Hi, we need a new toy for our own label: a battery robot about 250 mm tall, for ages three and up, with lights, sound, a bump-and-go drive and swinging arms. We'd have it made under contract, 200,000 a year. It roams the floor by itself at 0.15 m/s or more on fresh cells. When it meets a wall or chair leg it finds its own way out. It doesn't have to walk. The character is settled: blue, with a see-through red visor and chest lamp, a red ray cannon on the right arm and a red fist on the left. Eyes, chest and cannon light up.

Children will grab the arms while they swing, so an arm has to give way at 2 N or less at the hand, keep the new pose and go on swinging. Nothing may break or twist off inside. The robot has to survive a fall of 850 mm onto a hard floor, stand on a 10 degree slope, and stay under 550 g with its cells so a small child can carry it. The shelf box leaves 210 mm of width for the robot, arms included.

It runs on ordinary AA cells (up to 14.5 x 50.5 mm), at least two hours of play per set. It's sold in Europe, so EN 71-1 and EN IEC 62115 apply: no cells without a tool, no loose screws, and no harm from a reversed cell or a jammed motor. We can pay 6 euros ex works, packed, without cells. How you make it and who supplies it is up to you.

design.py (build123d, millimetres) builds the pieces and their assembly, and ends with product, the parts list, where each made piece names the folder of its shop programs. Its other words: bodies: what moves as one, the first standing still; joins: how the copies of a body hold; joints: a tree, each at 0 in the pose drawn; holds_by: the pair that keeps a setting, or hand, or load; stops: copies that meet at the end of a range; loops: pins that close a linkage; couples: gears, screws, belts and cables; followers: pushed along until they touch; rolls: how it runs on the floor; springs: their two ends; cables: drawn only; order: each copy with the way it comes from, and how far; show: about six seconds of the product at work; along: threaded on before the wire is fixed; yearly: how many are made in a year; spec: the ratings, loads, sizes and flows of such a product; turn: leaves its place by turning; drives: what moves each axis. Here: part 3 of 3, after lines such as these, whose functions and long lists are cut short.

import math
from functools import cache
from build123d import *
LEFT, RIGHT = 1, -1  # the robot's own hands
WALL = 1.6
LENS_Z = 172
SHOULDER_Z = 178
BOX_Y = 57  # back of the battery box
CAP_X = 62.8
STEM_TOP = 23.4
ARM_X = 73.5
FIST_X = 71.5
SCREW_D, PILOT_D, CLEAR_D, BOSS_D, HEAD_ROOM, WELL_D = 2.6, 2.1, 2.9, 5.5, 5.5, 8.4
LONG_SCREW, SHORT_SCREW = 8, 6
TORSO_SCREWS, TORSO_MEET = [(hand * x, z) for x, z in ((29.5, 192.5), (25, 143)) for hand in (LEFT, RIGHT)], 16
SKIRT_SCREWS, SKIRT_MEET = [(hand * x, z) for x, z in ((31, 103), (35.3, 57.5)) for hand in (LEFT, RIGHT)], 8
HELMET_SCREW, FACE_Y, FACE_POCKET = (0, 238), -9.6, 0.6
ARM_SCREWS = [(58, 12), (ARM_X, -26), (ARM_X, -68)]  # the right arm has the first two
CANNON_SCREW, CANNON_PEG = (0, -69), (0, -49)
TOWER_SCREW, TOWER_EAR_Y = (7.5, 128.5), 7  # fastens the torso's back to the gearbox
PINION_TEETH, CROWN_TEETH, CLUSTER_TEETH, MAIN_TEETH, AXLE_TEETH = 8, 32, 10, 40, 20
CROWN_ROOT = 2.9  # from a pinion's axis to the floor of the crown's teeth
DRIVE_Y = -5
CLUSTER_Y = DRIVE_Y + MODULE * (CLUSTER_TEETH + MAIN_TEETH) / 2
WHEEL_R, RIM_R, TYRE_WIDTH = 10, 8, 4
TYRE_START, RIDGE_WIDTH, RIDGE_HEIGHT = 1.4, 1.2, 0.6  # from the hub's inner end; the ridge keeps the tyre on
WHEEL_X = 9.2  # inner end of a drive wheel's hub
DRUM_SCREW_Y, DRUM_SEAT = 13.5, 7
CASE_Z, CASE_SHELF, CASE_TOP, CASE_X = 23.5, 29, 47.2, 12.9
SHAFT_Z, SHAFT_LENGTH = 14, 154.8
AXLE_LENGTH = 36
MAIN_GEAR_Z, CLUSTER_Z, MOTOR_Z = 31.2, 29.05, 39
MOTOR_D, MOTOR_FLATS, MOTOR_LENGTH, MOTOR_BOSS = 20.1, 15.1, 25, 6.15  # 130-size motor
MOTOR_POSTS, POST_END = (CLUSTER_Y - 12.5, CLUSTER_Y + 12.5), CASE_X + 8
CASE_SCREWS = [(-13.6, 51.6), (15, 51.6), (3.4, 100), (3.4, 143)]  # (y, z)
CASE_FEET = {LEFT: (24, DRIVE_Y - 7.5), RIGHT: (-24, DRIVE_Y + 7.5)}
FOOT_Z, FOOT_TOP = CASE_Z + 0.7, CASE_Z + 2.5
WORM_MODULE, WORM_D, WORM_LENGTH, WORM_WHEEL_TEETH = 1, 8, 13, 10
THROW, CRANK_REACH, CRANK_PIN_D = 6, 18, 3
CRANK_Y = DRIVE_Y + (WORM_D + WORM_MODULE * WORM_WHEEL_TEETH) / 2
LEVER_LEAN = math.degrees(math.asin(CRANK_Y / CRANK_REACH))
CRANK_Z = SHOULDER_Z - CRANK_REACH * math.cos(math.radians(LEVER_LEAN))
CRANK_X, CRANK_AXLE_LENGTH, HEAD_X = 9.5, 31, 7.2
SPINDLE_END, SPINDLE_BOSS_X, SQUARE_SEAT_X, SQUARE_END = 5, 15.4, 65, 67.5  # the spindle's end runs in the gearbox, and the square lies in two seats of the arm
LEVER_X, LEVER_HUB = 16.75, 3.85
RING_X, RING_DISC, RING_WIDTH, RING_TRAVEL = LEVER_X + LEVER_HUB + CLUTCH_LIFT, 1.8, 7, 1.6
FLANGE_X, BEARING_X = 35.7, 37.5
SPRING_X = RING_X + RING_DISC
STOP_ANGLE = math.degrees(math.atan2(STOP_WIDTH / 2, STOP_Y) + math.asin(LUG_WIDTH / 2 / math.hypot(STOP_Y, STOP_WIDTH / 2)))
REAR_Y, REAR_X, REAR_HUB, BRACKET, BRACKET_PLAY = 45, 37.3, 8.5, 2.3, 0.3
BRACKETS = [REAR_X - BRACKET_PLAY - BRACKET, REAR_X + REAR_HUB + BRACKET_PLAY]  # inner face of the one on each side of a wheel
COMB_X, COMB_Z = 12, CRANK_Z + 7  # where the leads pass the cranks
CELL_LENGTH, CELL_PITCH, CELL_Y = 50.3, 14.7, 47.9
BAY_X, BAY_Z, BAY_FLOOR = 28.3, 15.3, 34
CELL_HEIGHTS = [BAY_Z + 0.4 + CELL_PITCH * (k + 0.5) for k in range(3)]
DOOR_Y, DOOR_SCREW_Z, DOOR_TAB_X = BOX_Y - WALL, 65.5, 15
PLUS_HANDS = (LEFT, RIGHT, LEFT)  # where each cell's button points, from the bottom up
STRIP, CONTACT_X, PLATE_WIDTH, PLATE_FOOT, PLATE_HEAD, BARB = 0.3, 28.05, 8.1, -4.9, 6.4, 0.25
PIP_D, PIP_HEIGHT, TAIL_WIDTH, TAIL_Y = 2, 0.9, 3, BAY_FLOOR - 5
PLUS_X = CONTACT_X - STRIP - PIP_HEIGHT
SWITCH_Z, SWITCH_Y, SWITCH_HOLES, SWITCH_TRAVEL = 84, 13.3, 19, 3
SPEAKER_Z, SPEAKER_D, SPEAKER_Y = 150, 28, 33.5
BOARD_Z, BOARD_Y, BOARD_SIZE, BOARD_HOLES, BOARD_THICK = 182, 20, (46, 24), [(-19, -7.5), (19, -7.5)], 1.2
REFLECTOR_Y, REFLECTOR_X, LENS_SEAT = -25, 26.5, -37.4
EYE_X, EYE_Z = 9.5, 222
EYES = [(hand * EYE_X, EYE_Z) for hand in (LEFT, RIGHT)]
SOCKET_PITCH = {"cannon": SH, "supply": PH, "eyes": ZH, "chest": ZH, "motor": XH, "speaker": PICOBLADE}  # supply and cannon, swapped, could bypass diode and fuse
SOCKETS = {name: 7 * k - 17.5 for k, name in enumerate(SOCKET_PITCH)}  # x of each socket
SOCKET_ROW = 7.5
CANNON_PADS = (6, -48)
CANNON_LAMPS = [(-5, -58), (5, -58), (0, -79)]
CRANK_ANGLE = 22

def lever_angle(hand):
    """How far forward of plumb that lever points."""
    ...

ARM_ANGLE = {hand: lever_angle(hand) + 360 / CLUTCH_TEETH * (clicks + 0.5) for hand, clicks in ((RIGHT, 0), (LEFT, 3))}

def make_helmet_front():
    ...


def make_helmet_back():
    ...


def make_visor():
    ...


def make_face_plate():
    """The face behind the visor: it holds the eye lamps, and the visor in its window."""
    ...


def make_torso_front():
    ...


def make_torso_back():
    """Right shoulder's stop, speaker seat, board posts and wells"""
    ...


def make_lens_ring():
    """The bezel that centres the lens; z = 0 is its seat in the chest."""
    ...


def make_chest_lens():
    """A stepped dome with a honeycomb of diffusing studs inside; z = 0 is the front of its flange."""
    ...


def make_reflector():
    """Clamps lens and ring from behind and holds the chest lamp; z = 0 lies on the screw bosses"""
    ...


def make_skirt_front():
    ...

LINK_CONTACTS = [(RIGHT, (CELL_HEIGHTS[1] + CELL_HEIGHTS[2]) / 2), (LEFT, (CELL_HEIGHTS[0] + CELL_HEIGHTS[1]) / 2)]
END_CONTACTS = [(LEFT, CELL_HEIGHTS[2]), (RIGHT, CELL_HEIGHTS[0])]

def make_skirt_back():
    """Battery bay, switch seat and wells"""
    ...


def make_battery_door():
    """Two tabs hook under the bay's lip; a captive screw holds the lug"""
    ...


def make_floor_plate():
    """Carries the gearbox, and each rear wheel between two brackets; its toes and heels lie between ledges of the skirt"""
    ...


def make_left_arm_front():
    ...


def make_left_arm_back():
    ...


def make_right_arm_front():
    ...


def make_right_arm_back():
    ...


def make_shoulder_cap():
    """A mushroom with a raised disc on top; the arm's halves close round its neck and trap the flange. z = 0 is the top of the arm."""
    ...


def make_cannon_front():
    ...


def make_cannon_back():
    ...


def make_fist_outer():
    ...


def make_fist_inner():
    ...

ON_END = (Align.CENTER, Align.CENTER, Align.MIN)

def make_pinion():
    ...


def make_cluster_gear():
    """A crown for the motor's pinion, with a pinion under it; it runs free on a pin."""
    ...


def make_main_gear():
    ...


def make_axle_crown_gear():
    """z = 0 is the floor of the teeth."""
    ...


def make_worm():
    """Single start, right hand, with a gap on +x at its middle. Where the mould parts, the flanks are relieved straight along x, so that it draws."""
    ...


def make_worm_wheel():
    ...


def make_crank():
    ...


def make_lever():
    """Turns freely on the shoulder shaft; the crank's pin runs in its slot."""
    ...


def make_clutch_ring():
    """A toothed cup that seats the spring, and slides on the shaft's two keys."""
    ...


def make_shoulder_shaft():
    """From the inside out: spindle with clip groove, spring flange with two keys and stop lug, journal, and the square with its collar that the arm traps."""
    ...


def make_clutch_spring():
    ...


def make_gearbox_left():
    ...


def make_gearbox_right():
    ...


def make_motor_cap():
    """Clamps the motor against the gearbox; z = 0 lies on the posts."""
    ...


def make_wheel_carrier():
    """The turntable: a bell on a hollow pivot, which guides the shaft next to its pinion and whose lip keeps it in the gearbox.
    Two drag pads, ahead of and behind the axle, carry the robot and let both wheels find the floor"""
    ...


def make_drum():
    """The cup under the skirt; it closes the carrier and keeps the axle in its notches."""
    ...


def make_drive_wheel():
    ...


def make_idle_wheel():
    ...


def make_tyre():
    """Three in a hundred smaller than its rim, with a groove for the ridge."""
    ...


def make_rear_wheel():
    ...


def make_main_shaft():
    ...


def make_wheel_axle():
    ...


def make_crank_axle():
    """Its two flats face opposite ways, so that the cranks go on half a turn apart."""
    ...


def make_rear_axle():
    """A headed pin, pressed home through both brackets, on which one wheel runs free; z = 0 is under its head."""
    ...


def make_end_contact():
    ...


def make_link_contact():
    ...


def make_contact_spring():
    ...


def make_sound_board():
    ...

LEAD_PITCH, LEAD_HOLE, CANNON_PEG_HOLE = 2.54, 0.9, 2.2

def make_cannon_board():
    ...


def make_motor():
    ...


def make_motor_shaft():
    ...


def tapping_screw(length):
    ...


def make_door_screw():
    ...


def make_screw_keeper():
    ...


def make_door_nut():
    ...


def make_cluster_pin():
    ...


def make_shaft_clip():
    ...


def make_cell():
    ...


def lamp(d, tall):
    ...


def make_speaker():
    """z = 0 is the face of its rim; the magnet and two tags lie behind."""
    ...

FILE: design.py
def make_switch():
    """A slide switch with two ears; z = 0 is the face of the ears, and the knob stands toward +z."""
    with BuildPart() as switch:
        with BuildSketch():
            SlotCenterToCenter(SWITCH_HOLES, 6)
            with GridLocations(SWITCH_HOLES, 0, 2, 1):
                Circle(1.35, mode=Mode.SUBTRACT)
        extrude(amount=-0.5)
        with Locations((0, 0, -6)):
            Box(13, 7, 6, align=ON_END)
        with Locations((0, 0, -9)), GridLocations(4, 0, 3, 1):
            Box(0.5, 1.6, 3, align=ON_END)
        with Locations((0, 0, -3.1)):
            Box(6 + SWITCH_TRAVEL, 4.6, 2.2, align=ON_END, mode=Mode.SUBTRACT)
            Box(3.1 + SWITCH_TRAVEL, 3.1, 4, align=ON_END, mode=Mode.SUBTRACT)
    return switch.part


def make_switch_knob():
    with BuildPart() as knob:
        with Locations((0, 0, -3.07)):
            Box(6, 4.54, 2.14, align=ON_END)
            Box(3, 3, 13, align=ON_END)
    return knob.part


# ---------------------------------------------------------------- Places
def axial(x, hand=LEFT):
    """Lays a piece's z outward along x on that hand, with its own x pointing down."""
    return Rot(0, 0, 90 - 90 * hand) * Pos(x, 0, 0) * Rot(0, 90, 0)


def forward(x, y, z):
    """Lays a piece's z toward the front."""
    return Pos(x, y, z) * Rot(90, 0, 0)


def backward(x, y, z):
    return Pos(x, y, z) * Rot(-90, 0, 0)


def swung(angle, y=0, z=SHOULDER_Z):
    """Turns what hangs plumb from an axis along x forward by that angle."""
    return Pos(0, y, z) * Rot(-angle, 0, 0)


ARM = {hand: swung(ARM_ANGLE[hand]) for hand in (RIGHT, LEFT)}
CRANK = {hand: swung(90 - 90 * hand - LEVER_LEAN - CRANK_ANGLE, CRANK_Y, CRANK_Z) for hand in (RIGHT, LEFT)}
CANNON_PLACE = ARM[RIGHT] * Pos(-ARM_X, 0, 0)
AXLE, REAR_AXLE, MOTOR_AXIS = Pos(0, DRIVE_Y, WHEEL_R), Pos(0, REAR_Y, WHEEL_R), Pos(0, CLUSTER_Y, MOTOR_Z)
HANDS = (RIGHT, LEFT)

if __name__ == "__main__":
    long_screw, short_screw, small_lamp, cell = tapping_screw(LONG_SCREW), tapping_screw(SHORT_SCREW), lamp(3, 5.16), make_cell()
    cap, pinion, crank, lever, ring = make_shoulder_cap(), make_pinion(), make_crank(), make_lever(), make_clutch_ring()
    shoulder_shaft, spring, clip, tyre, rear_wheel = make_shoulder_shaft(), make_clutch_spring(), make_shaft_clip(), make_tyre(), make_rear_wheel()
    link_contact, end_contact, contact_spring, rear_axle = make_link_contact(), make_end_contact(), make_contact_spring(), make_rear_axle()
    assembly = Compound(children=[
        Location() * make_floor_plate(),  # Floor plate-1
        Location() * make_skirt_front(),  # Skirt front-1
        Location() * make_skirt_back(),  # Skirt back-1
        Location() * make_torso_front(),  # Torso front-1
        Location() * make_torso_back(),  # Torso back-1
        Location() * make_helmet_front(),  # Helmet front-1
        Location() * make_helmet_back(),  # Helmet back-1
        Location() * make_visor(),  # Visor-1
        Location() * make_face_plate(),  # Face plate-1
        forward(0, LENS_SEAT, LENS_Z) * make_lens_ring(),  # Lens ring-1
        forward(0, LENS_SEAT + 1.2, LENS_Z) * make_chest_lens(),  # Chest lens-1
        forward(0, REFLECTOR_Y, LENS_Z) * make_reflector(),  # Reflector-1
        ARM[RIGHT] * make_right_arm_front(),  # Right arm front-1
        ARM[RIGHT] * make_right_arm_back(),  # Right arm back-1
        CANNON_PLACE * make_cannon_front(),  # Cannon front-1
        CANNON_PLACE * make_cannon_back(),  # Cannon back-1
        ARM[LEFT] * make_left_arm_front(),  # Left arm front-1
        ARM[LEFT] * make_left_arm_back(),  # Left arm back-1
        ARM[LEFT] * Pos(FIST_X, 0, 0) * make_fist_outer(),  # Fist outer-1
        ARM[LEFT] * Pos(FIST_X, 0, 0) * make_fist_inner(),  # Fist inner-1
        *[ARM[hand] * Pos(hand * CAP_X, 0, STEM_TOP) * cap for hand in HANDS],  # Shoulder cap
        *[ARM[hand] * Rot(0, 0, 90 - 90 * hand) * shoulder_shaft for hand in HANDS],  # Shoulder shaft
        *[ARM[hand] * axial(SPRING_X, hand) * spring for hand in HANDS],  # Clutch spring
        *[ARM[hand] * axial(RING_X, hand) * ring for hand in HANDS],  # Clutch ring
        *[swung(lever_angle(hand)) * axial(LEVER_X, hand) * lever for hand in HANDS],  # Lever
        *[ARM[hand] * axial(LEVER_X - 0.74, hand) * clip for hand in HANDS],  # Shaft clip
        *[CRANK[hand] * axial(CRANK_X, hand) * crank for hand in HANDS],  # Crank
        CRANK[RIGHT] * axial(-CRANK_AXLE_LENGTH / 2) * make_crank_axle(),  # Crank axle-1
        swung(90, CRANK_Y, CRANK_Z) * axial(0) * make_worm_wheel(),  # Worm wheel-1
        Pos(0, DRIVE_Y, CRANK_Z) * Rot(0, 0, 90) * make_worm(),  # Worm-1
        Location() * make_gearbox_left(),  # Gearbox left-1
        Location() * make_gearbox_right(),  # Gearbox right-1
        Pos(0, DRIVE_Y, SHAFT_Z) * make_main_shaft(),  # Main shaft-1
        Pos(0, DRIVE_Y, MAIN_GEAR_Z) * make_main_gear(),  # Main gear-1
        Pos(0, CLUSTER_Y, CLUSTER_Z) * make_cluster_gear(),  # Cluster gear-1
        Pos(0, CLUSTER_Y, CASE_Z + WALL + 0.05) * make_cluster_pin(),  # Cluster pin-1
        MOTOR_AXIS * axial(4.6) * pinion,  # Pinion-1
        Pos(0, DRIVE_Y, SHAFT_Z) * pinion,  # Pinion-2
        MOTOR_AXIS * axial(-CASE_X, RIGHT) * make_motor(),  # Motor-1
        MOTOR_AXIS * axial(-CASE_X, RIGHT) * make_motor_shaft(),  # Motor shaft-1
        MOTOR_AXIS * axial(POST_END) * make_motor_cap(),  # Motor cap-1
        Pos(0, DRIVE_Y, 0) * make_wheel_carrier(),  # Wheel carrier-1
        Pos(0, DRIVE_Y, 0) * make_drum(),  # Drum-1
        AXLE * axial(-AXLE_LENGTH / 2) * make_wheel_axle(),  # Wheel axle-1
        AXLE * axial(-CROWN_ROOT) * make_axle_crown_gear(),  # Axle crown gear-1
        AXLE * axial(WHEEL_X, RIGHT) * make_drive_wheel(),  # Drive wheel-1
        AXLE * axial(WHEEL_X, LEFT) * make_idle_wheel(),  # Idle wheel-1
        *[AXLE * axial(WHEEL_X + TYRE_START, hand) * tyre for hand in HANDS],  # Tyre
        *[REAR_AXLE * axial(BRACKETS[1] + BRACKET, hand) * rear_axle for hand in HANDS],  # Rear axle
        *[REAR_AXLE * axial(REAR_X, hand) * rear_wheel for hand in HANDS],  # Rear wheel
        Location() * make_battery_door(),  # Battery door-1
        backward(0, BOX_Y, DOOR_SCREW_Z) * make_door_screw(),  # Door screw-1
        forward(0, DOOR_Y, DOOR_SCREW_Z) * make_screw_keeper(),  # Screw keeper-1
        forward(0, DOOR_Y - 2.4, DOOR_SCREW_Z) * make_door_nut(),  # Door nut-1
        *[Pos(0, CELL_Y, z) * axial(PLUS_X - CELL_LENGTH, hand) * cell for z, hand in zip(CELL_HEIGHTS, PLUS_HANDS)],  # AA cell
        *[Pos(hand * CONTACT_X, CELL_Y, z) * Rot(0, -90 * hand, 0) * link_contact for hand, z in LINK_CONTACTS],  # Link contact
        *[Pos(hand * CONTACT_X, CELL_Y, z) * Rot(0, -90 * hand, 0) * end_contact for hand, z in END_CONTACTS],  # End contact
        *[Pos(0, CELL_Y, z) * axial(STRIP - CONTACT_X, hand) * contact_spring for z, hand in zip(CELL_HEIGHTS, PLUS_HANDS)],  # Contact spring
        backward(0, SWITCH_Y, SWITCH_Z) * make_switch(),  # Switch-1
        backward(SWITCH_TRAVEL / 2, SWITCH_Y, SWITCH_Z) * make_switch_knob(),  # Switch knob-1
        forward(0, BOARD_Y, BOARD_Z) * make_sound_board(),  # Sound board-1
        forward(0, SPEAKER_Y - 2.4, SPEAKER_Z) * make_speaker(),  # Speaker-1
        CANNON_PLACE * forward(0, 0, 0) * make_cannon_board(),  # Cannon board-1
        *[CANNON_PLACE * forward(x, -BOARD_THICK, z) * small_lamp for x, z in CANNON_LAMPS],  # Cannon LED
        *[forward(x, FACE_Y + WALL + 1, z) * small_lamp for x, z in EYES],  # Eye LED
        forward(0, REFLECTOR_Y + WALL + 1, LENS_Z) * lamp(5, 8.6),  # Chest LED-1
        *[backward(x, WALL - TORSO_MEET, z) * long_screw for x, z in TORSO_SCREWS],  # Torso screw
        *[backward(x, WALL - SKIRT_MEET, z) * long_screw for x, z in SKIRT_SCREWS],  # Skirt screw
        backward(HELMET_SCREW[0], FACE_Y + 2 * WALL, HELMET_SCREW[1]) * long_screw,  # Helmet screw-1
        *[ARM[RIGHT] * backward(-x, WALL, z) * long_screw for x, z in ARM_SCREWS[:2]],  # Arm screw
        *[ARM[LEFT] * backward(x, WALL, z) * long_screw for x, z in ARM_SCREWS],  # Arm screw
        CANNON_PLACE * backward(CANNON_SCREW[0], WALL, CANNON_SCREW[1]) * long_screw,  # Cannon screw-1
        *[Pos(0, y, z) * axial(WALL, RIGHT) * long_screw for y, z in CASE_SCREWS],  # Gearbox screw
        *[Pos(0, y, MOTOR_Z) * axial(POST_END + WALL) * long_screw for y in MOTOR_POSTS],  # Motor screw
        *[Pos(x, y, FOOT_TOP) * long_screw for x, y in CASE_FEET.values()],  # Foot screw
        *[Pos(0, DRIVE_Y + way * DRUM_SCREW_Y, DRUM_SEAT) * Rot(180, 0, 0) * long_screw for way in (-1, 1)],  # Drum screw
        *[forward(x, BOARD_Y - BOARD_THICK, BOARD_Z + z) * long_screw for x, z in BOARD_HOLES],  # Board screw
        forward(TOWER_SCREW[0], TOWER_EAR_Y - WALL, TOWER_SCREW[1]) * long_screw,  # Tower screw-1
        *[backward(hand * REFLECTOR_X, REFLECTOR_Y + WALL, LENS_Z) * long_screw for hand in HANDS],  # Reflector screw
        *[forward(hand * SWITCH_HOLES / 2, SWITCH_Y - 0.5, SWITCH_Z) * short_screw for hand in HANDS],  # Switch screw
    ])


# ---------------------------------------------------------------- Product
def copies(name, *numbers):
    return [f"{name}-{n}" for n in numbers]


def made(material, finish, *names):
    return {name: {"folder": name.lower().replace(" ", "_"), "material": material, "finish": finish} for name in names}


def spot(place, x=0, y=0, z=0):
    return [round(v, 3) for v in (place * Pos(x, y, z)).position]


def hinge(name, on, moves, at, axis, **more):
    return {"name": name, "type": "hinge", "on": on, "moves": moves, "at": at, "axis": axis, **more}


def put(names, way=None, travel=30):
    return {"put": [names] if isinstance(names, str) else names, **({"from": list(way), "travel": travel} if way else {})}


def group(name, *steps):
    return {"group": name, "steps": list(steps)}


def wire(colour, points, d=1):
    """A lead through points (body, x, y, z); between two points it keeps the heading of its neighbours."""
    spots = [Vector(p[1:]) for p in points]
    ways = [((spots[min(k + 1, len(spots) - 1)] - v).normalized() if k + 1 < len(spots) else Vector()) + ((v - spots[k - 1]).normalized() if k else Vector()) for k, v in enumerate(spots)]
    return {"d": d, "finish": f"{colour} plastic", "through": [[p[0], list(p[1:]), [round(v, 3) for v in way.normalized()]] for p, way in zip(points, ways)]}


def fixed(*points):
    return [("frame", *p) for p in points]

def comb(hand, y):
    """A lead's way up through that side's comb."""
    return [(hand * COMB_X, y, COMB_Z + z) for z in (-3, 0, 2.2)]


def pin_x(name, pin):
    """Where pin 1 or 2 of a socket stands along the sound board."""
    return SOCKETS[name] + (pin - 1.5) * SOCKET_PITCH[name]


def from_socket(name, pin):
    """The first two points of a lead that is plugged into the sound board."""
    x, face = pin_x(name, pin), BOARD_Y - BOARD_THICK
    return fixed((x, face, BOARD_Z + SOCKET_ROW), (x, face - 7, BOARD_Z + SOCKET_ROW))


UP, DOWN, TO_LEFT, TO_RIGHT, TO_FRONT, TO_BACK = (0, 0, 1), (0, 0, -1), (1, 0, 0), (-1, 0, 0), (0, -1, 0), (0, 1, 0)
SIDES = {RIGHT: ("right", 1), LEFT: ("left", 2)}
ARM_BACK = {hand: [round(v, 5) for v in Vector(0, 1, 0).rotate(Axis.X, -ARM_ANGLE[hand])] for hand in HANDS}
ARM_UP = {hand: [round(v, 5) for v in Vector(UP).rotate(Axis.X, -ARM_ANGLE[hand])] for hand in HANDS}
ARM_FRONT = {hand: [-v for v in ARM_BACK[hand]] for hand in HANDS}
ARM_RANGE = [round(STOP_ANGLE - 90 - ARM_ANGLE[RIGHT], 1), round(270 - STOP_ANGLE - ARM_ANGLE[RIGHT], 1)]  # of the right arm; the left one has no stop
TO_CRANK = WORM_WHEEL_TEETH * PINION_TEETH / AXLE_TEETH  # turns of the wheels for one swing of the arms
BLUE, WHITE, DARK = "#0b46e0 plastic", "white plastic", "dark grey plastic"
MOTOR_NAME, SWITCH_NAME = "130-size brushed DC motor 4.5 V 0.8 mN m at 9000 rpm with knurled shaft and 100 nF suppression capacitor", "slide switch SPDT 2 A 6 V"
PAIR = ((1, "red", 1), (2, "black", -1))  # pin, colour, side of the pair
TAG_X = CASE_X + MOTOR_LENGTH + 3
SPRUNG_CONTACTS = ["End contact-2", "Link contact-2", "Link contact-1"]  # those that carry a minus spring, from the bottom up
CHEST_LOOP = [(7, 3, 190), (16, -2, 191), (20.5, -10, 191), (14, -17, 191), (-10, -17.5, 191), (-19, -16, 186), (-17, -12.5, 178), (-8, -10.5, 174.5)]  # above the cranks
OUTER_LEAD, INNER_LEAD = EYE_X + LEAD_PITCH / 2, EYE_X - LEAD_PITCH / 2


def clutch_steps(hand):
    name, n = SIDES[hand]
    inward_way = (-hand, 0, 0)
    return group(f"{name} clutch", put(f"Shoulder shaft-{n}"), put(f"Clutch spring-{n}", inward_way, 40), put(f"Clutch ring-{n}", inward_way), put(f"Lever-{n}", inward_way),
                 put(f"Shaft clip-{n}", ARM_UP[hand], 15))


product = {
    "name": "Battery toy robot with lights, sound and bump-and-go drive",
    "yearly": 200000,
    "pieces": {
        **made("ABS", BLUE, "Skirt front", "Skirt back", "Torso front", "Torso back", "Helmet front", "Helmet back", "Right arm front", "Right arm back",
               "Left arm front", "Left arm back", "Shoulder cap", "Floor plate", "Battery door", "Drum"),
        **made("PC", "#b80c18 clear plastic", "Visor", "Chest lens"),
        **made("PC", "#c00c16 translucent plastic", "Cannon front", "Cannon back", "Fist outer", "Fist inner"),
        **made("ABS", "#c9b44a plastic", "Lens ring"),
        **made("ABS", DARK, "Motor cap"),
        **made("acetal (POM)", DARK, "Gearbox left", "Gearbox right"),
        **made("ABS", "#600810 plastic", "Face plate", "Reflector"),
        **made("acetal (POM)", WHITE, "Pinion", "Main gear", "Axle crown gear", "Worm wheel", "Crank", "Clutch ring"),
        **made("PA6", WHITE, "Cluster gear", "Worm", "Lever", "Shoulder shaft"),
        **made("PA6", BLUE, "Wheel carrier"),
        **made("acetal (POM)", BLUE, "Drive wheel", "Idle wheel", "Rear wheel"),
        **made("TPE", "black rubber", "Tyre"),
        **made("cold-heading steel C10C", "nickel", "Main shaft", "Wheel axle", "Crank axle", "Rear axle"),
        **made("spring steel", "steel", "Clutch spring"),
        **made("spring steel", "nickel", "Contact spring"),
        **made("steel DC01", "nickel", "End contact", "Link contact"),
        **made("FR4", "red", "Sound board", "Cannon board"),
        **{name: {"bought": f"TAPPING {SCREW_D}x{LONG_SCREW}"} for name in ("Torso screw", "Skirt screw", "Helmet screw", "Arm screw", "Cannon screw", "Gearbox screw",
                                                                              "Motor screw", "Foot screw", "Drum screw", "Board screw", "Reflector screw", "Tower screw")},
        "Switch screw": {"bought": f"TAPPING {SCREW_D}x{SHORT_SCREW}"},
        "Door screw": {"bought": "ISO7045 M2.5x8"},
        "Door nut": {"bought": "ISO4032 M2.5"},
        "Screw keeper": {"bought": "nylon retaining washer for M2.5", "material": "PA6", "finish": WHITE, "grams": 0.01},
        "Cluster pin": {"bought": "ISO2338 2x20"},
        "Shaft clip": {"bought": "DIN6799 6"},
        "AA cell": {"bought": "CELL AA"},
        "Eye LED": {"bought": "LED 3", "finish": "red clear"},
        "Cannon LED": {"bought": "LED 3", "finish": "clear"},  # the self-flashing kind, in the same 3 mm body
        "Chest LED": {"bought": "LED 5", "finish": "clear"},
        "Motor": {"bought": MOTOR_NAME, "material": "steel", "finish": "zinc steel", "grams": 16},
        "Motor shaft": {"bought": MOTOR_NAME, "material": "steel", "finish": "steel", "grams": 0.8},
        "Switch": {"bought": SWITCH_NAME, "material": "steel", "finish": "nickel", "grams": 1.5},
        "Switch knob": {"bought": SWITCH_NAME, "material": "acetal (POM)", "finish": "black plastic", "grams": 0.2},
        "Speaker": {"bought": "mylar speaker 28 mm 8 ohm 0.5 W", "material": "steel", "finish": "zinc steel", "grams": 5},
    },
    "bodies": {
        "frame": ["Floor plate-1"],
        "rotor": ["Motor shaft-1", "Pinion-1"],
        "cluster": ["Cluster gear-1"],
        "main shaft": ["Main shaft-1", "Main gear-1", "Pinion-2", "Worm-1"],
        "turntable": ["Wheel carrier-1", "Drum-1", *copies("Drum screw", 1, 2)],
        "drive axle": ["Wheel axle-1", "Axle crown gear-1", "Drive wheel-1", "Tyre-1"],
        "idle wheel": ["Idle wheel-1", "Tyre-2"],
        **{f"{name} rear wheel": [f"Rear wheel-{n}"] for name, n in SIDES.values()},
        "crank": ["Crank axle-1", "Worm wheel-1", *copies("Crank", 1, 2)],
        **{f"{name} lever": [f"Lever-{n}"] for name, n in SIDES.values()},
        **{f"{name} ring": [f"Clutch ring-{n}"] for name, n in SIDES.values()},
        "right arm": ["Right arm front-1", "Right arm back-1", "Cannon front-1", "Cannon back-1", "Cannon board-1", "Cannon screw-1", *copies("Cannon LED", 1, 2, 3),
                      "Shoulder cap-1", "Shoulder shaft-1", "Clutch spring-1", "Shaft clip-1", *copies("Arm screw", 1, 2)],
        "left arm": ["Left arm front-1", "Left arm back-1", "Fist outer-1", "Fist inner-1", "Shoulder cap-2", "Shoulder shaft-2", "Clutch spring-2", "Shaft clip-2", *copies("Arm screw", 3, 4, 5)],
        "knob": ["Switch knob-1"],
    },
    "joins": [
        ["Pinion-1", "Motor shaft-1", "press"], *([name, "Main shaft-1", "press"] for name in ("Pinion-2", "Main gear-1", "Worm-1")),
        *([name, "Wheel axle-1", "press"] for name in ("Axle crown gear-1", "Drive wheel-1")),
        ["Tyre-1", "Drive wheel-1", "press"], ["Tyre-2", "Idle wheel-1", "press"],  # stretched over the rim's ridge by hand
        *([name, "Floor plate-1", "press"] for name in copies("Rear axle", 1, 2)), *([name, "Crank axle-1", "press"] for name in ("Worm wheel-1", "Crank-1", "Crank-2")),
        *([f"Shaft clip-{n}", f"Shoulder shaft-{n}", "snap"] for n in (1, 2)), ["Fist inner-1", "Fist outer-1", "glue"],
        *([f"Contact spring-{n}", name, "solder"] for n, name in enumerate(SPRUNG_CONTACTS, 1)),
        *([name, "Face plate-1", "glue"] for name in copies("Eye LED", 1, 2)), ["Chest LED-1", "Reflector-1", "glue"],
        *([name, "Cannon board-1", "solder"] for name in copies("Cannon LED", 1, 2, 3)), ["Speaker-1", "Torso back-1", "glue"],
        *([name, "Skirt back-1", "press"] for name in (*copies("End contact", 1, 2), *copies("Link contact", 1, 2))), ["Door nut-1", "Skirt back-1", "glue"], ["Screw keeper-1", "Door screw-1", "press"],
    ],
    "joints": [
        hinge("motor", "frame", "rotor", [CASE_X, CLUSTER_Y, MOTOR_Z], TO_LEFT),
        hinge("cluster", "frame", "cluster", [0, CLUSTER_Y, CLUSTER_Z + 6], UP),
        hinge("main shaft", "frame", "main shaft", [0, DRIVE_Y, CRANK_Z], UP),
        hinge("turntable", "frame", "turntable", [0, DRIVE_Y, CASE_Z + 3], UP),
        hinge("drive wheel", "turntable", "drive axle", [0, DRIVE_Y, WHEEL_R], TO_LEFT),
        hinge("idle wheel", "turntable", "idle wheel", [WHEEL_X + 4, DRIVE_Y, WHEEL_R], TO_LEFT),
        *(hinge(f"{name} rear wheel", "frame", f"{name} rear wheel", [hand * (REAR_X + REAR_HUB / 2), REAR_Y, WHEEL_R], TO_LEFT) for hand, (name, n) in SIDES.items()),
        hinge("crank", "frame", "crank", [0, CRANK_Y, CRANK_Z], TO_LEFT),
        *(hinge(f"{name} shoulder", "frame", f"{name} lever", [hand * (LEVER_X + 2), 0, SHOULDER_Z], TO_RIGHT) for hand, (name, n) in SIDES.items()),
        *(hinge(f"{name} clutch", f"{name} lever", f"{name} arm", [hand * (LEVER_X + 2), 0, SHOULDER_Z], TO_RIGHT, holds_by=[f"Clutch ring-{n}", f"Lever-{n}"], **({"range": ARM_RANGE} if hand == RIGHT else {}))
          for hand, (name, n) in SIDES.items()),
        *({"name": f"{name} ring", "type": "slide", "on": f"{name} arm", "moves": f"{name} ring", "at": [hand * RING_X, 0, SHOULDER_Z], "axis": [hand, 0, 0], "range": [0, RING_TRAVEL]}
          for hand, (name, n) in SIDES.items()),
        {"name": "switch", "type": "slide", "on": "frame", "moves": "knob", "at": [0, SWITCH_Y - 2, SWITCH_Z], "axis": TO_LEFT, "range": [-SWITCH_TRAVEL, 0], "holds_by": ["Switch-1", "Switch knob-1"]},
    ],
    # The right shaft's lug meets a rib of the torso, so that clutch's range and stops hold for the cranks as they stand, and shift with the lever's swing
    "stops": [{"joint": "right clutch", "at": end, "between": ["Shoulder shaft-1", "Torso back-1"]} for end in ARM_RANGE],
    "loops": [{"between": [f"{name} lever", "crank"], "type": "slot", "at": spot(CRANK[hand], hand * (LEVER_X + 1.2), 0, -THROW), "axis": TO_LEFT,
               "along": [round(v, 5) for v in Vector(DOWN).rotate(Axis.X, -lever_angle(hand))]} for hand, (name, n) in SIDES.items()],
    "couples": [
        # A differential: the main shaft turns the wheels or, once they stall at a wall, the turntable. This ratio holds for a turntable at rest
        {"follows": "main shaft", "drive": "drive wheel", "ratio": AXLE_TEETH / PINION_TEETH, "between": ["Pinion-2", "Axle crown gear-1"]},
        {"follows": "cluster", "drive": "main shaft", "ratio": -MAIN_TEETH / CLUSTER_TEETH, "between": ["Cluster gear-1", "Main gear-1"]},
        {"follows": "motor", "drive": "cluster", "ratio": CROWN_TEETH / PINION_TEETH, "between": ["Pinion-1", "Cluster gear-1"]},
        {"follows": "crank", "drive": "main shaft", "ratio": 1 / WORM_WHEEL_TEETH, "between": ["Worm wheel-1", "Worm-1"]},
    ],
    "followers": [{"joint": f"{name} ring", "between": [f"Clutch ring-{n}", f"Lever-{n}"], "toward": -1} for name, n in SIDES.values()],
    "springs": [{"copy": f"Clutch spring-{n}", "from": [f"{name} ring", [hand * SPRING_X, 0, SHOULDER_Z]], "to": [f"{name} arm", [hand * FLANGE_X, 0, SHOULDER_Z]]}
                for hand, (name, n) in SIDES.items()],
    "rolls": {"along": TO_FRONT, "wheels": [["drive wheel", "Tyre-1"], ["idle wheel", "Tyre-2"], *([f"{name} rear wheel", f"Rear wheel-{n}"] for name, n in SIDES.values())], "driven_by": "drive wheel"},
    "drives": [{"joint": "drive wheel", "by": ["Motor-1", "Motor shaft-1"], "rated": 0.02, "peak": 0.06, "speed": 1150}],  # 7700 rpm on the 4 V that diode and fuses leave
    # One rail: three AA cells, 4.5 V, 0.5 A running and 1.5 A stalled, through the slide switch (the only stop) to J1, a series diode and a 1.1 A resettable fuse.
    # Motor: J2, 0.35 A running, behind a resettable fuse of its own that holds 0.5 A and trips at 1 A, 26 AWG. Speaker: J3, switched by Q1.
    # Eye lamps in parallel: J4. Chest lamp: J5, with a loop that lets the torso's front stand 70 mm off. Both from outputs of the sound chip.
    # Cannon board with three self-flashing lamps: J6, from the rail, through the right shoulder shaft. Signal leads are 28 AWG. There are no sensors, brakes or encoders.
    "cables": [
        wire("red", fixed((CONTACT_X, TAIL_Y, CELL_HEIGHTS[2]), (25, 24, 54.5), (16, 13, 64), (8, 2.5, 76), (4, SWITCH_Y - 9, SWITCH_Z)), 1.2),
        wire("red", fixed((0, SWITCH_Y - 9, SWITCH_Z), (-5, 1.8, 88), (-11.5, 6, 102), (-11.5, 8, 122), (-11.5, 14, 150), *comb(RIGHT, 13.2), (-11.8, 10.4, 174.5), (-11.5, 7.5, 182))
             + from_socket("supply", 1)[::-1], 1.2),
        wire("black", fixed((-CONTACT_X, TAIL_Y, CELL_HEIGHTS[0]), (-25, 24, 28), (-18, 14, 60), (-14.5, 7, 92), (-13.5, 7, 122), (-12.5, 15.5, 150), *comb(RIGHT, 14.5), (-11, 11.8, 174), (-9.8, 8, 181))
             + from_socket("supply", 2)[::-1], 1.2),
        *(wire(colour, from_socket("motor", pin) + fixed((11.2 - s, 8, 182), (11.8 - 0.5 * s, 11 - 0.6 * s, 174.5), *comb(LEFT, 13.85 - 0.65 * s)[::-1], (12 - 0.5 * s, 14.8 - 0.6 * s, 150),
                                                         (13 - s, 8, 122), (21 - s, 9, 84), (27 - s, 14, 62), (30, 19.5, 50 + s), (37, 19.5, 42 + 4 * s), (43, 14.5, MOTOR_Z + 6 * s), (TAG_X, CLUSTER_Y, MOTOR_Z + 7 * s)), 1.2) for pin, colour, s in PAIR),
        *(wire(colour, from_socket("speaker", pin) + fixed((16.5 - s, 9.5, 184), (13.4 - 0.6 * s, 14 + 0.5 * s, 176.5), *comb(LEFT, 16.5 + 0.6 * s)[::-1], (9, 20 + s, 160.5),
                                                           (-3 * s, SPEAKER_Y - 5.6, SPEAKER_Z + 10.5))) for pin, colour, s in PAIR),
        *(wire(colour, from_socket("chest", pin) + fixed(*((x, y, z + 0.6 * s) for x, y, z in CHEST_LOOP), (-1.27 * s, -13, LENS_Z + 0.8 + 0.6 * s), (-1.27 * s, REFLECTOR_Y + WALL + 5, LENS_Z)))
          for pin, colour, s in PAIR),
        *(wire(colour, from_socket("eyes", pin) + fixed((-3 - s, 5, 191), (-2.5 * s, 1.5, 200), (-7 * s, 2, 212), (-OUTER_LEAD * s, 1.5, 220), (-OUTER_LEAD * s, FACE_Y + WALL + 5, EYE_Z))) for pin, colour, s in PAIR),
        *(wire(colour, fixed(*((x * s, FACE_Y + WALL + 3.6, EYE_Z + z * s) for x, z in ((-OUTER_LEAD, 0.25), (-8, 5), (5.5, 5), (INNER_LEAD, 0.25))))) for pin, colour, s in PAIR),
        *(wire(colour, from_socket("cannon", pin) + fixed((-13.5 - s, 5 + 0.6 * s, 190.5), (-6, 1 + 0.6 * s, 190), (-0.8, 0.6 * s, 184), (-1.6, 0.6 * s, SHOULDER_Z + 1.4))
               + [("right arm", *spot(ARM[RIGHT], -x, y + 0.6 * s, z)) for x, y, z in ((SPINDLE_END, 0, 0), (10, 0, 0), (55, 0, 0), (SQUARE_END - 0.5, 0, 0), (71.5, 0, -3.5), (73, 0, -9), (75, 0, -15), (79, 0, -21.5), (80, 0, -28),
                                                                                       (75.5, 0, -34), (ARM_X, -1, -40))]
               + [("right arm", *spot(CANNON_PLACE, x * s, y, z)) for x, y, z in ((3.5, -5, -44.5), (CANNON_PADS[0], -BOARD_THICK, CANNON_PADS[1]))], 0.8) for pin, colour, s in PAIR),
    ],
    "order": [
        group("cluster", put("Cluster pin-1"), put("Cluster gear-1", UP, 20)),
        group("gear train", put("Main shaft-1"), put("Main gear-1", DOWN, 30), put("Wheel carrier-1", DOWN, 25), put("Pinion-2", DOWN, 15), put("Worm-1", UP, 20), put("@cluster", TO_BACK, 25)),
        group("crank axle", put("Crank axle-1"), put("Worm wheel-1", TO_LEFT)),
        group("motor", put(["Motor-1", "Motor shaft-1"]), put("Pinion-1", TO_RIGHT, 12)),
        group("gearbox", put("Gearbox left-1"), put("@gear train", TO_RIGHT, 45), put("@crank axle", TO_RIGHT, 35), put("Gearbox right-1", TO_RIGHT, 45),
              put(copies("Gearbox screw", 1, 2, 3, 4), TO_RIGHT, 15), put("Crank-1", TO_RIGHT, 12), put("Crank-2", TO_LEFT, 12),
              put("@motor", TO_LEFT, 25), put("Motor cap-1", TO_LEFT, 25), put(copies("Motor screw", 1, 2), TO_LEFT, 30)),
        group("drive wheel", put("Drive wheel-1"), put("Tyre-1", TO_RIGHT, 10)),
        group("idle wheel", put("Idle wheel-1"), put("Tyre-2", TO_LEFT, 10)),
        group("wheel set", put("Wheel axle-1"), put("Axle crown gear-1", TO_LEFT, 30), put("@drive wheel", TO_RIGHT, 12), put("@idle wheel", TO_LEFT, 12)),
        group("switch", put(["Switch-1", "Switch knob-1"])),
        *(group(f"contact {n}", put(name), put(f"Contact spring-{n}", (hand, 0, 0), 8)) for n, (name, hand) in enumerate(zip(SPRUNG_CONTACTS, PLUS_HANDS), 1)),
        group("skirt back", put("Skirt back-1"), put(["End contact-1", "@contact 1", "@contact 2", "@contact 3"], TO_BACK), put("Door nut-1", TO_FRONT, 70),
              put("@switch", TO_FRONT, 40), put(copies("Switch screw", 1, 2), TO_FRONT, 35)),
        group("face", put("Face plate-1"), put(copies("Eye LED", 1, 2), TO_BACK, 10)),
        group("head", put("Helmet front-1"), put("Visor-1", TO_BACK), put("@face", TO_BACK, 20), put("Helmet back-1", TO_BACK, 20), put("Helmet screw-1", TO_BACK, 45)),
        group("cannon board", put("Cannon board-1"), put(copies("Cannon LED", 1, 2, 3), ARM_FRONT[RIGHT], 10)),
        group("cannon", put("Cannon front-1"), put("@cannon board", ARM_BACK[RIGHT], 15), put("Cannon back-1", ARM_BACK[RIGHT], 15), put("Cannon screw-1", ARM_BACK[RIGHT])),
        group("fist", put("Fist outer-1"), put("Fist inner-1", TO_RIGHT, 10)),
        clutch_steps(RIGHT), clutch_steps(LEFT),
        group("right arm", put("Right arm front-1"), put(["@right clutch", "@cannon", "Shoulder cap-1"], ARM_BACK[RIGHT]), put("Right arm back-1", ARM_BACK[RIGHT]),
              put(copies("Arm screw", 1, 2), ARM_BACK[RIGHT])),
        group("left arm", put("Left arm front-1"), put(["@left clutch", "@fist", "Shoulder cap-2"], ARM_BACK[LEFT]), put("Left arm back-1", ARM_BACK[LEFT]),
              put(copies("Arm screw", 3, 4, 5), ARM_BACK[LEFT])),
        group("torso back", put("Torso back-1"), put(["Speaker-1", "Sound board-1"], TO_FRONT, 55), put(copies("Board screw", 1, 2), TO_FRONT, 50)),
        group("reflector", put("Reflector-1"), put("Chest LED-1", TO_BACK, 12)),
        group("torso front", put("Torso front-1"), put("Lens ring-1", TO_BACK, 50), put("Chest lens-1", TO_BACK, 50), put("@reflector", TO_BACK, 40), put(copies("Reflector screw", 1, 2), TO_BACK, 40)),
        put("Floor plate-1"), put("Rear wheel-1", DOWN, 20), put("Rear axle-1", TO_RIGHT, 20), put("Rear wheel-2", DOWN, 20), put("Rear axle-2", TO_LEFT, 20),
        put("@gearbox", UP, 30), put(copies("Foot screw", 1, 2), UP, 35), put("@wheel set", DOWN, 20), put("Drum-1", DOWN, 15), put(copies("Drum screw", 1, 2), DOWN, 20),
        put("@skirt back", TO_BACK, 80), put("Skirt front-1", TO_FRONT, 60), put(copies("Skirt screw", 1, 2, 3, 4), TO_BACK, 80),
        # Each arm hangs plumb in its bearing of the gearbox; the torso's back is screwed to the tower, and the head stands in it by its flange while the leads are plugged in
        put("@right arm", TO_RIGHT, 20), put("@left arm", TO_LEFT, 20), put("@torso back", TO_BACK, 60), put("Tower screw-1", TO_FRONT, 40),
        put("@head", TO_FRONT, 40), put("@torso front", TO_FRONT, 65), put(copies("Torso screw", 1, 2, 3, 4), TO_BACK, 60),
        put(copies("AA cell", 1, 2, 3), TO_BACK),
        # The keeper is pushed onto the screw behind the loose door, and both swing in with it before the screw is turned home
        put("Screw keeper-1", TO_BACK, 10),
        {"put": ["Battery door-1"], "turn": {"at": [0, DOOR_Y, BAY_Z], "axis": TO_RIGHT, "angle": 15}, "from": [0, 0.27, 1], "travel": 25},
        put("Door screw-1", TO_BACK, 15),
    ],
    "show": [
        {"light": True, "seconds": 0.4},
        {"move": {"drive wheel": 360 * TO_CRANK}, "seconds": 1.6, "steady": True},
        {"move": {"turntable": 360}, "seconds": 1.2},
        {"move": {"left clutch": -72, "right clutch": 72}, "seconds": 1.2},
        {"move": {"drive wheel": 720 * TO_CRANK}, "seconds": 1.6, "steady": True},
    ],
    "spec": {"size": [None, None, 250], "grams": 470, "volts": 4.5, "watts": 2.2, "run_hours": 2, "use": "toy", "drop_mm": 850},
}
